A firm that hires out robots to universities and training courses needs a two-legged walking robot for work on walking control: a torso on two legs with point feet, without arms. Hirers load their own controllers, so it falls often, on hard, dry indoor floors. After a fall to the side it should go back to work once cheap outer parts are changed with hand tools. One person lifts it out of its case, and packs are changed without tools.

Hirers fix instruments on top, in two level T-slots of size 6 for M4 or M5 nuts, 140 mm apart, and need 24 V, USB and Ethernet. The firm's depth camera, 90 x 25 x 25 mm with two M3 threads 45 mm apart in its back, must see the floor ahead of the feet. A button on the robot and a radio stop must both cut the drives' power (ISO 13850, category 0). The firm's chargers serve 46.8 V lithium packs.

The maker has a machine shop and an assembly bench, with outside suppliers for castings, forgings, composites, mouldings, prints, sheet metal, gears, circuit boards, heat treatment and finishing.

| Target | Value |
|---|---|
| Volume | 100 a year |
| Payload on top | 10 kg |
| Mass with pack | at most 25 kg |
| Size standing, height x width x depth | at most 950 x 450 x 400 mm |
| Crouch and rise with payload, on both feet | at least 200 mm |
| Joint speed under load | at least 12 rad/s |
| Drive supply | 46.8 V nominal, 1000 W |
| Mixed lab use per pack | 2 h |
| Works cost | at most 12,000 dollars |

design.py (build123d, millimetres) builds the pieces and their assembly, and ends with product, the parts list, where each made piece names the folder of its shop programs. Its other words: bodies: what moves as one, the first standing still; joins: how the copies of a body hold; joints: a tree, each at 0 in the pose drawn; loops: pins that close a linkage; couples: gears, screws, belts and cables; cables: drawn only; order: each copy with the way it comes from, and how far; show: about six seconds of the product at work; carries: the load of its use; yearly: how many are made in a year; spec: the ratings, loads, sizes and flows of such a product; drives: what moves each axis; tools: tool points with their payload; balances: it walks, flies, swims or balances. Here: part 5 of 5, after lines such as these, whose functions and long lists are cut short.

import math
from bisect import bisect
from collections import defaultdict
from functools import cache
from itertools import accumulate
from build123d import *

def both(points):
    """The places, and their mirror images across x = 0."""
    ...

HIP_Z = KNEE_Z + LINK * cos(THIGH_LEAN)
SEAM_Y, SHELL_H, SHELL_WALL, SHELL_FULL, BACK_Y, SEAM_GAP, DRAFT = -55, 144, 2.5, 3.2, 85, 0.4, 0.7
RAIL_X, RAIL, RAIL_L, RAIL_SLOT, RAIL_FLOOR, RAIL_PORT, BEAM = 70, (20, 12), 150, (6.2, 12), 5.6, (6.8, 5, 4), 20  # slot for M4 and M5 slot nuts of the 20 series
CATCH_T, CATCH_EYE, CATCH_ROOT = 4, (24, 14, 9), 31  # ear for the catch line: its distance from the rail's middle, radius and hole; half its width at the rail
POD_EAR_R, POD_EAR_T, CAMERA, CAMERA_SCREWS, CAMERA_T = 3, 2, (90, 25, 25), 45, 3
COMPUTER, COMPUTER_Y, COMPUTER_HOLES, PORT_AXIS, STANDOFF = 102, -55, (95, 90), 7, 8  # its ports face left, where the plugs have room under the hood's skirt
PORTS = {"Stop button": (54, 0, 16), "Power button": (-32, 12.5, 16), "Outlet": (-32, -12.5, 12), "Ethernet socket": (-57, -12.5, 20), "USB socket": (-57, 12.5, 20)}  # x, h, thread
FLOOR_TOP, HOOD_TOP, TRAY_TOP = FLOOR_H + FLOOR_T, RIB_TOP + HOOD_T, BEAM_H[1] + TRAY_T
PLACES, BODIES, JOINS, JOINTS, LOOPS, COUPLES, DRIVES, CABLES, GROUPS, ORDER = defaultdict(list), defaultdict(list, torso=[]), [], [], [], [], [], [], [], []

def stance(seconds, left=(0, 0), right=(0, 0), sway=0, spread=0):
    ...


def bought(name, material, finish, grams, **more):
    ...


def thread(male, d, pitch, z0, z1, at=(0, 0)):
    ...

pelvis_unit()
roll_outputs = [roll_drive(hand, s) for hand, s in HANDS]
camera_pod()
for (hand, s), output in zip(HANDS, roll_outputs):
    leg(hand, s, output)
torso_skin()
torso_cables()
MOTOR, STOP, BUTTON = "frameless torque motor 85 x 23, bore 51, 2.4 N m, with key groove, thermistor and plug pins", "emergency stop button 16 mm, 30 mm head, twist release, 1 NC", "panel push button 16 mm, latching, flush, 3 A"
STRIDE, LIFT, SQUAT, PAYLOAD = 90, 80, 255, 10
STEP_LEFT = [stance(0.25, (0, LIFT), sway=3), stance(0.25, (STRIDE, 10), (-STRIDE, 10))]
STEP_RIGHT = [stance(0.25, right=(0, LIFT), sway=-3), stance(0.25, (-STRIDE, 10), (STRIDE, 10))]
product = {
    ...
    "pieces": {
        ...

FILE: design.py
        "Wave washer": bought("wave spring washer for bearing 6801, 20.6 x 17.8 x 0.25, 1.6 high free, 25 N at 0.8", "spring steel", "blackened steel", 0.17, flexible=True),
        "Planet pin": bought("hardened dowel pin 8 h6 x 30, steel", "bearing steel 100Cr6", "ground steel", 11.8),
        "Dowel 5x12": {"bought": "ISO2338 5x12"},
        "Dowel 4x10": {"bought": "ISO2338 4x10"},
        "Dowel 3x12": {"bought": "ISO2338 3x12"},
        "Key": bought("parallel key DIN6885 A 3 x 3 x 10, steel C45", "steel C45", "steel", 0.7),
        "Rotor nut": {"bought": "ISO4035 M8x0.75"},
        "Rotor spacer": bought("spacer sleeve 12 x 14 x 5, steel", "steel", "steel", 1.5),
        "Rotor shim": bought("spacer ring 12 x 14 x 1, steel", "steel", "steel", 0.3),
        "Knee washer": bought("heavy washer DIN 7349 M6, 6.4 x 17 x 3", "steel", "blackened steel", 4.6),
        "Encoder rod": bought("ground pin 2 x 55, stainless", "stainless steel 304", "stainless steel", 1.4),
        "Encoder magnet": bought("disc magnet 6 x 2, magnetised across, neodymium N42SH", "neodymium", "nickel", 0.4),
        "Encoder ring": bought("magnetic encoder disc 47 x 19 x 2, two tracks of 32 and 31 pole pairs, 1.5 mm poles, on a steel carrier", "steel", "dark grey paint", 17),
        "Drive socket": bought("keyed latching board socket, 2 power poles 30 A and 2 signal poles", "PA6", "black plastic", 2),
        "Drive plug": bought("keyed latching plug, moulded on a 5 mm cable, 2 power poles 30 A and 2 signal poles", "PA6", "#8c8c8c plastic", 3),
        "Hip plug": bought("keyed latching angled plug, moulded on two 5 mm cables, 2 power poles 30 A and 2 signal poles", "PA6", "#8c8c8c plastic", 3),
        "Knee plug": bought("keyed latching angled plug, moulded on a 5 mm cable, 2 power poles 30 A and 2 signal poles with 120 ohm across them", "PA6", "#8c8c8c plastic", 3),
        "Panel socket": bought("keyed latching flange socket, 8 poles 5 A, crimped", "PA6", "black plastic", 4),
        "Panel plug": bought("keyed latching cable plug, 8 poles 5 A, crimped", "PA6", "black plastic", 3),
        "Phase socket": bought("solder-in spring socket for a 2 mm pin, 30 A", "brass", "gold", 0.17),
        "Sensor socket": bought("solder-in spring socket for a 1 mm pin", "brass", "gold", 0.09),
        "Gap pad": bought("self-adhesive thermal gap pad 1.2 thick, 3 W/mK, insulating, die-cut", "silicone", "#8c9cb4 rubber", 1.2),
        "Brake resistor": bought("wirewound resistor in an aluminium case, 2.2 ohm 50 W, 1250 J pulse", "aluminium", "gold anodised aluminium", 32),
        "USB plug": bought("moulded USB 3 A plug of a ready-made lead", "PVC", "black plastic", 5),
        "Ethernet plug": bought("booted RJ45 plug of a ready-made lead", "PVC", "grey plastic", 5),
        "Camera plug": bought("angled USB C plug of a ready-made lead", "PVC", "black plastic", 2),
        "Grommet 20": bought("slit rubber grommet for a 20 mm hole, 20 x 15, 3 mm panel", "rubber", "black rubber", 2.2, flexible=True),
        "Cable clip": bought("nylon P-clip 5 mm, 10 wide, M4, black", "PA6", "black plastic", 0.6, flexible=True),
        "Cell block": bought("lithium-ion cell block 13S1P 21700, 46.8 V 4.5 Ah, with sense harness and thermistor", "steel", "blue plastic", 940),
        "Protection board": bought("battery protection board 13S 40 A, with balancing", "FR4", "green", 55),
        "Sense plug": bought("keyed plug, 16 poles in two rows, for 14 cell taps and the thermistor", "PA6", "white plastic", 1),
        "Charge gauge": bought("battery charge gauge 13S, four bars and a test key, sealed front, snap-in", "PC", "black plastic", 3),
        "Battery plug": bought("blade battery connector 60 A, pack half, contacts floating 1 mm", "PA6", "black plastic", 6),
        "Battery socket": bought("blade battery connector 60 A, board half", "PA6", "black plastic", 6),
        "Computer": bought("single-board computer 4 x 4 inch, Core i3, 16 GB, 512 GB, with cooler, 12 V 40 W", "FR4", "#20402a plastic", 280),
        "Receiver": bought("radio receiver 2.4 GHz with stop relay, 5 V", "ABS", "black plastic", 12),
        "Inertial unit": bought("inertial measurement unit, 6 axes, 5 V", "aluminium", "red anodised aluminium", 18),
        "Depth camera": bought("colour and depth camera 90 x 25 x 25, USB 3", "aluminium", "#8c8c8c paint", 72, threads=[thread(False, 3, 0.5, -CAMERA[2], 4 - CAMERA[2], p) for p in both([(CAMERA_SCREWS / 2, 0)])]),
        "Fan frame": bought("axial fan 40 x 40 x 10, 12 V, 11 m3/h", "PBT-GF30", "black plastic", 9.9),
        "Fan rotor": bought("axial fan 40 x 40 x 10, 12 V, 11 m3/h", "PBT-GF30", "black plastic", 6.8),
        "Stop button": bought(STOP, "PA6", "yellow plastic", 5, threads=[thread(True, 16, 1, -9.5, -0.5)]),
        "Stop button head": bought(STOP, "PA6", "red plastic", 6),
        "Stop button nut": bought(STOP, "PA6", "grey plastic", 1.5, threads=[thread(False, 16, 1, -5.9, -2)]),
        "Stop button contacts": bought(STOP, "PA6", "grey plastic", 5),
        "Power button": bought(BUTTON, "stainless steel 304", "stainless steel", 13.7, threads=[thread(True, 16, 1, 0, -15)]),
        "Power button head": bought(BUTTON, "stainless steel 304", "stainless steel", 2.3),
        "Power button nut": bought(BUTTON, "nickel brass", "nickel", 2.4, threads=[thread(False, 16, 1, -2, -5)]),
        "Status lamp": {"bought": "LED 3", "finish": "#30c0d0 plastic"},
        "Outlet": bought("panel socket 12 mm, 24 V 10 A", "PA6", "black plastic", 8, threads=[thread(True, PORTS["Outlet"][2], 1, 0, -12)]),
        "Ethernet socket": bought("RJ45 panel coupler 20 mm, gigabit", "PA6", "black plastic", 14, threads=[thread(True, PORTS["Ethernet socket"][2], 1, 0, -12)]),
        "USB socket": bought("USB 3.0 A panel coupler 20 mm", "PA6", "black plastic", 12, threads=[thread(True, PORTS["USB socket"][2], 1, 0, -12)]),
        "Panel nut M12": bought("panel nut M12 x 1", "brass", "nickel", 1.8, threads=[thread(False, 12, 1, 0, 3)]),
        "Panel nut M20": bought("panel nut M20 x 1", "brass", "nickel", 3.0, threads=[thread(False, 20, 1, 0, 3)]),
        "Lock nut M4": {"bought": "ISO10511 M4"},
        "Washer M5": {"bought": "ISO7089 M5"},
        "Standoff": bought("hexagon standoff M3 x 8, male-female, stud 4 long, 5.5 across flats, brass", "brass", "brass", 1.6, threads=[thread(True, 3, 0.5, 0, -4), thread(False, 3, 0.5, STANDOFF, STANDOFF - 6)]),
        "Insert M3": {"bought": "INSERT M3x5"},
        "Insert M4": {"bought": "INSERT M4x6"},
        "Screw M2.5x12": {"bought": "ISO4762 M2.5x12"},
        "Screw M3x55": {"bought": "ISO4762 M3x55"},
        "Screw M4x12": {"bought": "ISO4762 M4x12"},
        "Screw M4x14": {"bought": "ISO4762 M4x14"},
        "Screw M4x16": {"bought": "ISO4762 M4x16"},
        "Screw M4x30": {"bought": "ISO4762 M4x30"},
        "Screw M4x35": {"bought": "ISO4762 M4x35"},
        "Screw M5x14": {"bought": "ISO4762 M5x14"},
        "Screw M5x20": {"bought": "ISO4762 M5x20"},
        "Screw M5x35": {"bought": "ISO4762 M5x35"},
        "Button screw M2.5x6": {"bought": "ISO7380 M2.5x6", "finish": "stainless steel"},
        "Button screw M3x6": {"bought": "ISO7380 M3x6"},
        "Button screw M3x8": {"bought": "ISO7380 M3x8"},
        "Button screw M4x8": {"bought": "ISO7380 M4x8"},
        "Button screw M6x12": {"bought": "ISO7380 M6x12"},
        "Sunk screw M2.5x6": {"bought": "ISO10642 M2.5x6"},
        "Sunk screw M5x12": {"bought": "ISO10642 M5x12"},
        "Set screw M6x16": {"bought": "ISO4026 M6x16"},
        "Tapping screw 2.9x9.5": {"bought": "TAPPING 2.9x9.5"},
        "Tapping screw 4.8x9.5": {"bought": "TAPPING 4.8x9.5"},
    },
    "bodies": BODIES,
    # Each gear room takes 8 g of synthetic EP gear grease, NLGI 1, and the knee bearings are packed with it. The brake resistor lies on heat paste.
    # Screws that touch a shell have a dry nylon patch, for liquid threadlocker cracks PC-ABS.
    "joins": JOINS,
    "joints": JOINTS,
    "loops": LOOPS,
    "couples": COUPLES,
    "drives": DRIVES,
    # The ranges are the controller's; the bus board keeps the legs apart.
    "balances": True,
    "tools": [{"on": "Rail-1", "at": [0, SEAM_Y, HIP_Z + HOOD_TOP + BEAM + CATCH_T + RAIL[1]], "payload_kg": PAYLOAD}],
    "carries": [{"on": ["Rail-1", "Rail-2"], "newtons": 9.81 * PAYLOAD}],
    # Pack, 46.8 V (54.6 V full), 21 A: cell block, protection board, blade connector, 30 A fuse and damping capacitor on the power board.
    #   The sense harness (white lead in the pack) takes all 14 cell taps and the thermistor to the protection board, which feeds the charge gauge in the pack's rear face.
    # Drive rail, 46.8 V, 21 A: the power board's precharge and DC contactor. Precharge and coil both need the stop button, the receiver's
    #   relay (yellow leads) and the bus board's watchdog output, so any of them cuts all six drives. The bus board reads the stop loop and the rail too:
    #   at a stop it turns the bridges' upper transistors off, and won't start again if the rail stayed up. The drives have no brakes:
    #   a capacitor on each driver board keeps the lower transistors on as the rail goes dead, which shorts the motor's windings.
    #   The drives share the rail's 1000 W: the controller limits the sum of their supply currents, so peak torque and top speed don't come together.
    #   A chopper with its own fuse puts the brake resistor (white pair, 26 A, 1450 W in pulses) across the rail at 56.4 V, and lets go at 55.6 V.
    #   Each leg has one 5 mm cable (2 x 1.5 mm2 in ETFE, 21 A, and a CAN pair) to its roll drive, and one to its pitch drive and on to its knee drive; each has a 20 A fuse.
    #   Each driver board feeds its motor (10.5 A rated, 29 A peak) through three pins, and reads the winding's thermistor through two more. With that and its own
    #   thermistor it cuts the current back from 110 C in the winding or 90 C at the bridge. It carries both encoder chips and its own 12 V, 5 V and 3.3 V.
    #   Each cable is held where it enters a moving loop: by a P-clip on the pelvis, a clamp on the pitch drum and the eye of the guide on the thigh.
    # 12 V, 4 A (15 uH choke, saturating at 23 A), on the power board, switched on by the power button (orange pair): computer and fan (red leads), contactor coil, chopper.
    # 24 V, 4.2 A (22 uH choke, saturating at 18 A), on the power board: the outlet (red lead), behind a 5 A fuse.
    #   Fan, outlet, stop button and power button reach the rear panel through one 8-pole plug on the tray, so that the panel comes off with its leads.
    # 5 V, 0.9 A, from each USB port of the computer: camera and panel socket (blue leads), bus board (black lead). Ethernet: grey lead.
    #   The bus board feeds and reads inertial unit and receiver (white leads), lights the lamp (green pair), and sends one CAN bus
    #   for each leg through the power board (grey lead); each bus has 120 ohms on the bus board and in the knee drive's plug.
    # A cable is drawn as its sheath, up to its plug's mouth; cores and small plugs are left out
    "cables": CABLES,
    "order": GROUPS + ORDER,
    "show": [
        {"light": True, "seconds": 0.2}, *STEP_LEFT, *STEP_RIGHT, *STEP_LEFT, *STEP_RIGHT, *STEP_LEFT, stance(0.25, right=(0, LIFT), sway=-3), stance(0.25),
        stance(0.3, (0, LIFT), spread=8), stance(0.3, spread=14), stance(0.3, right=(0, LIFT), spread=8), stance(0.3),
        stance(0.9, (0, SQUAT), (0, SQUAT), spread=6), stance(0.9)],
    "spec": {"grams": 20000, "volts": 46.8, "watts": 1000, "run_hours": 2},
}
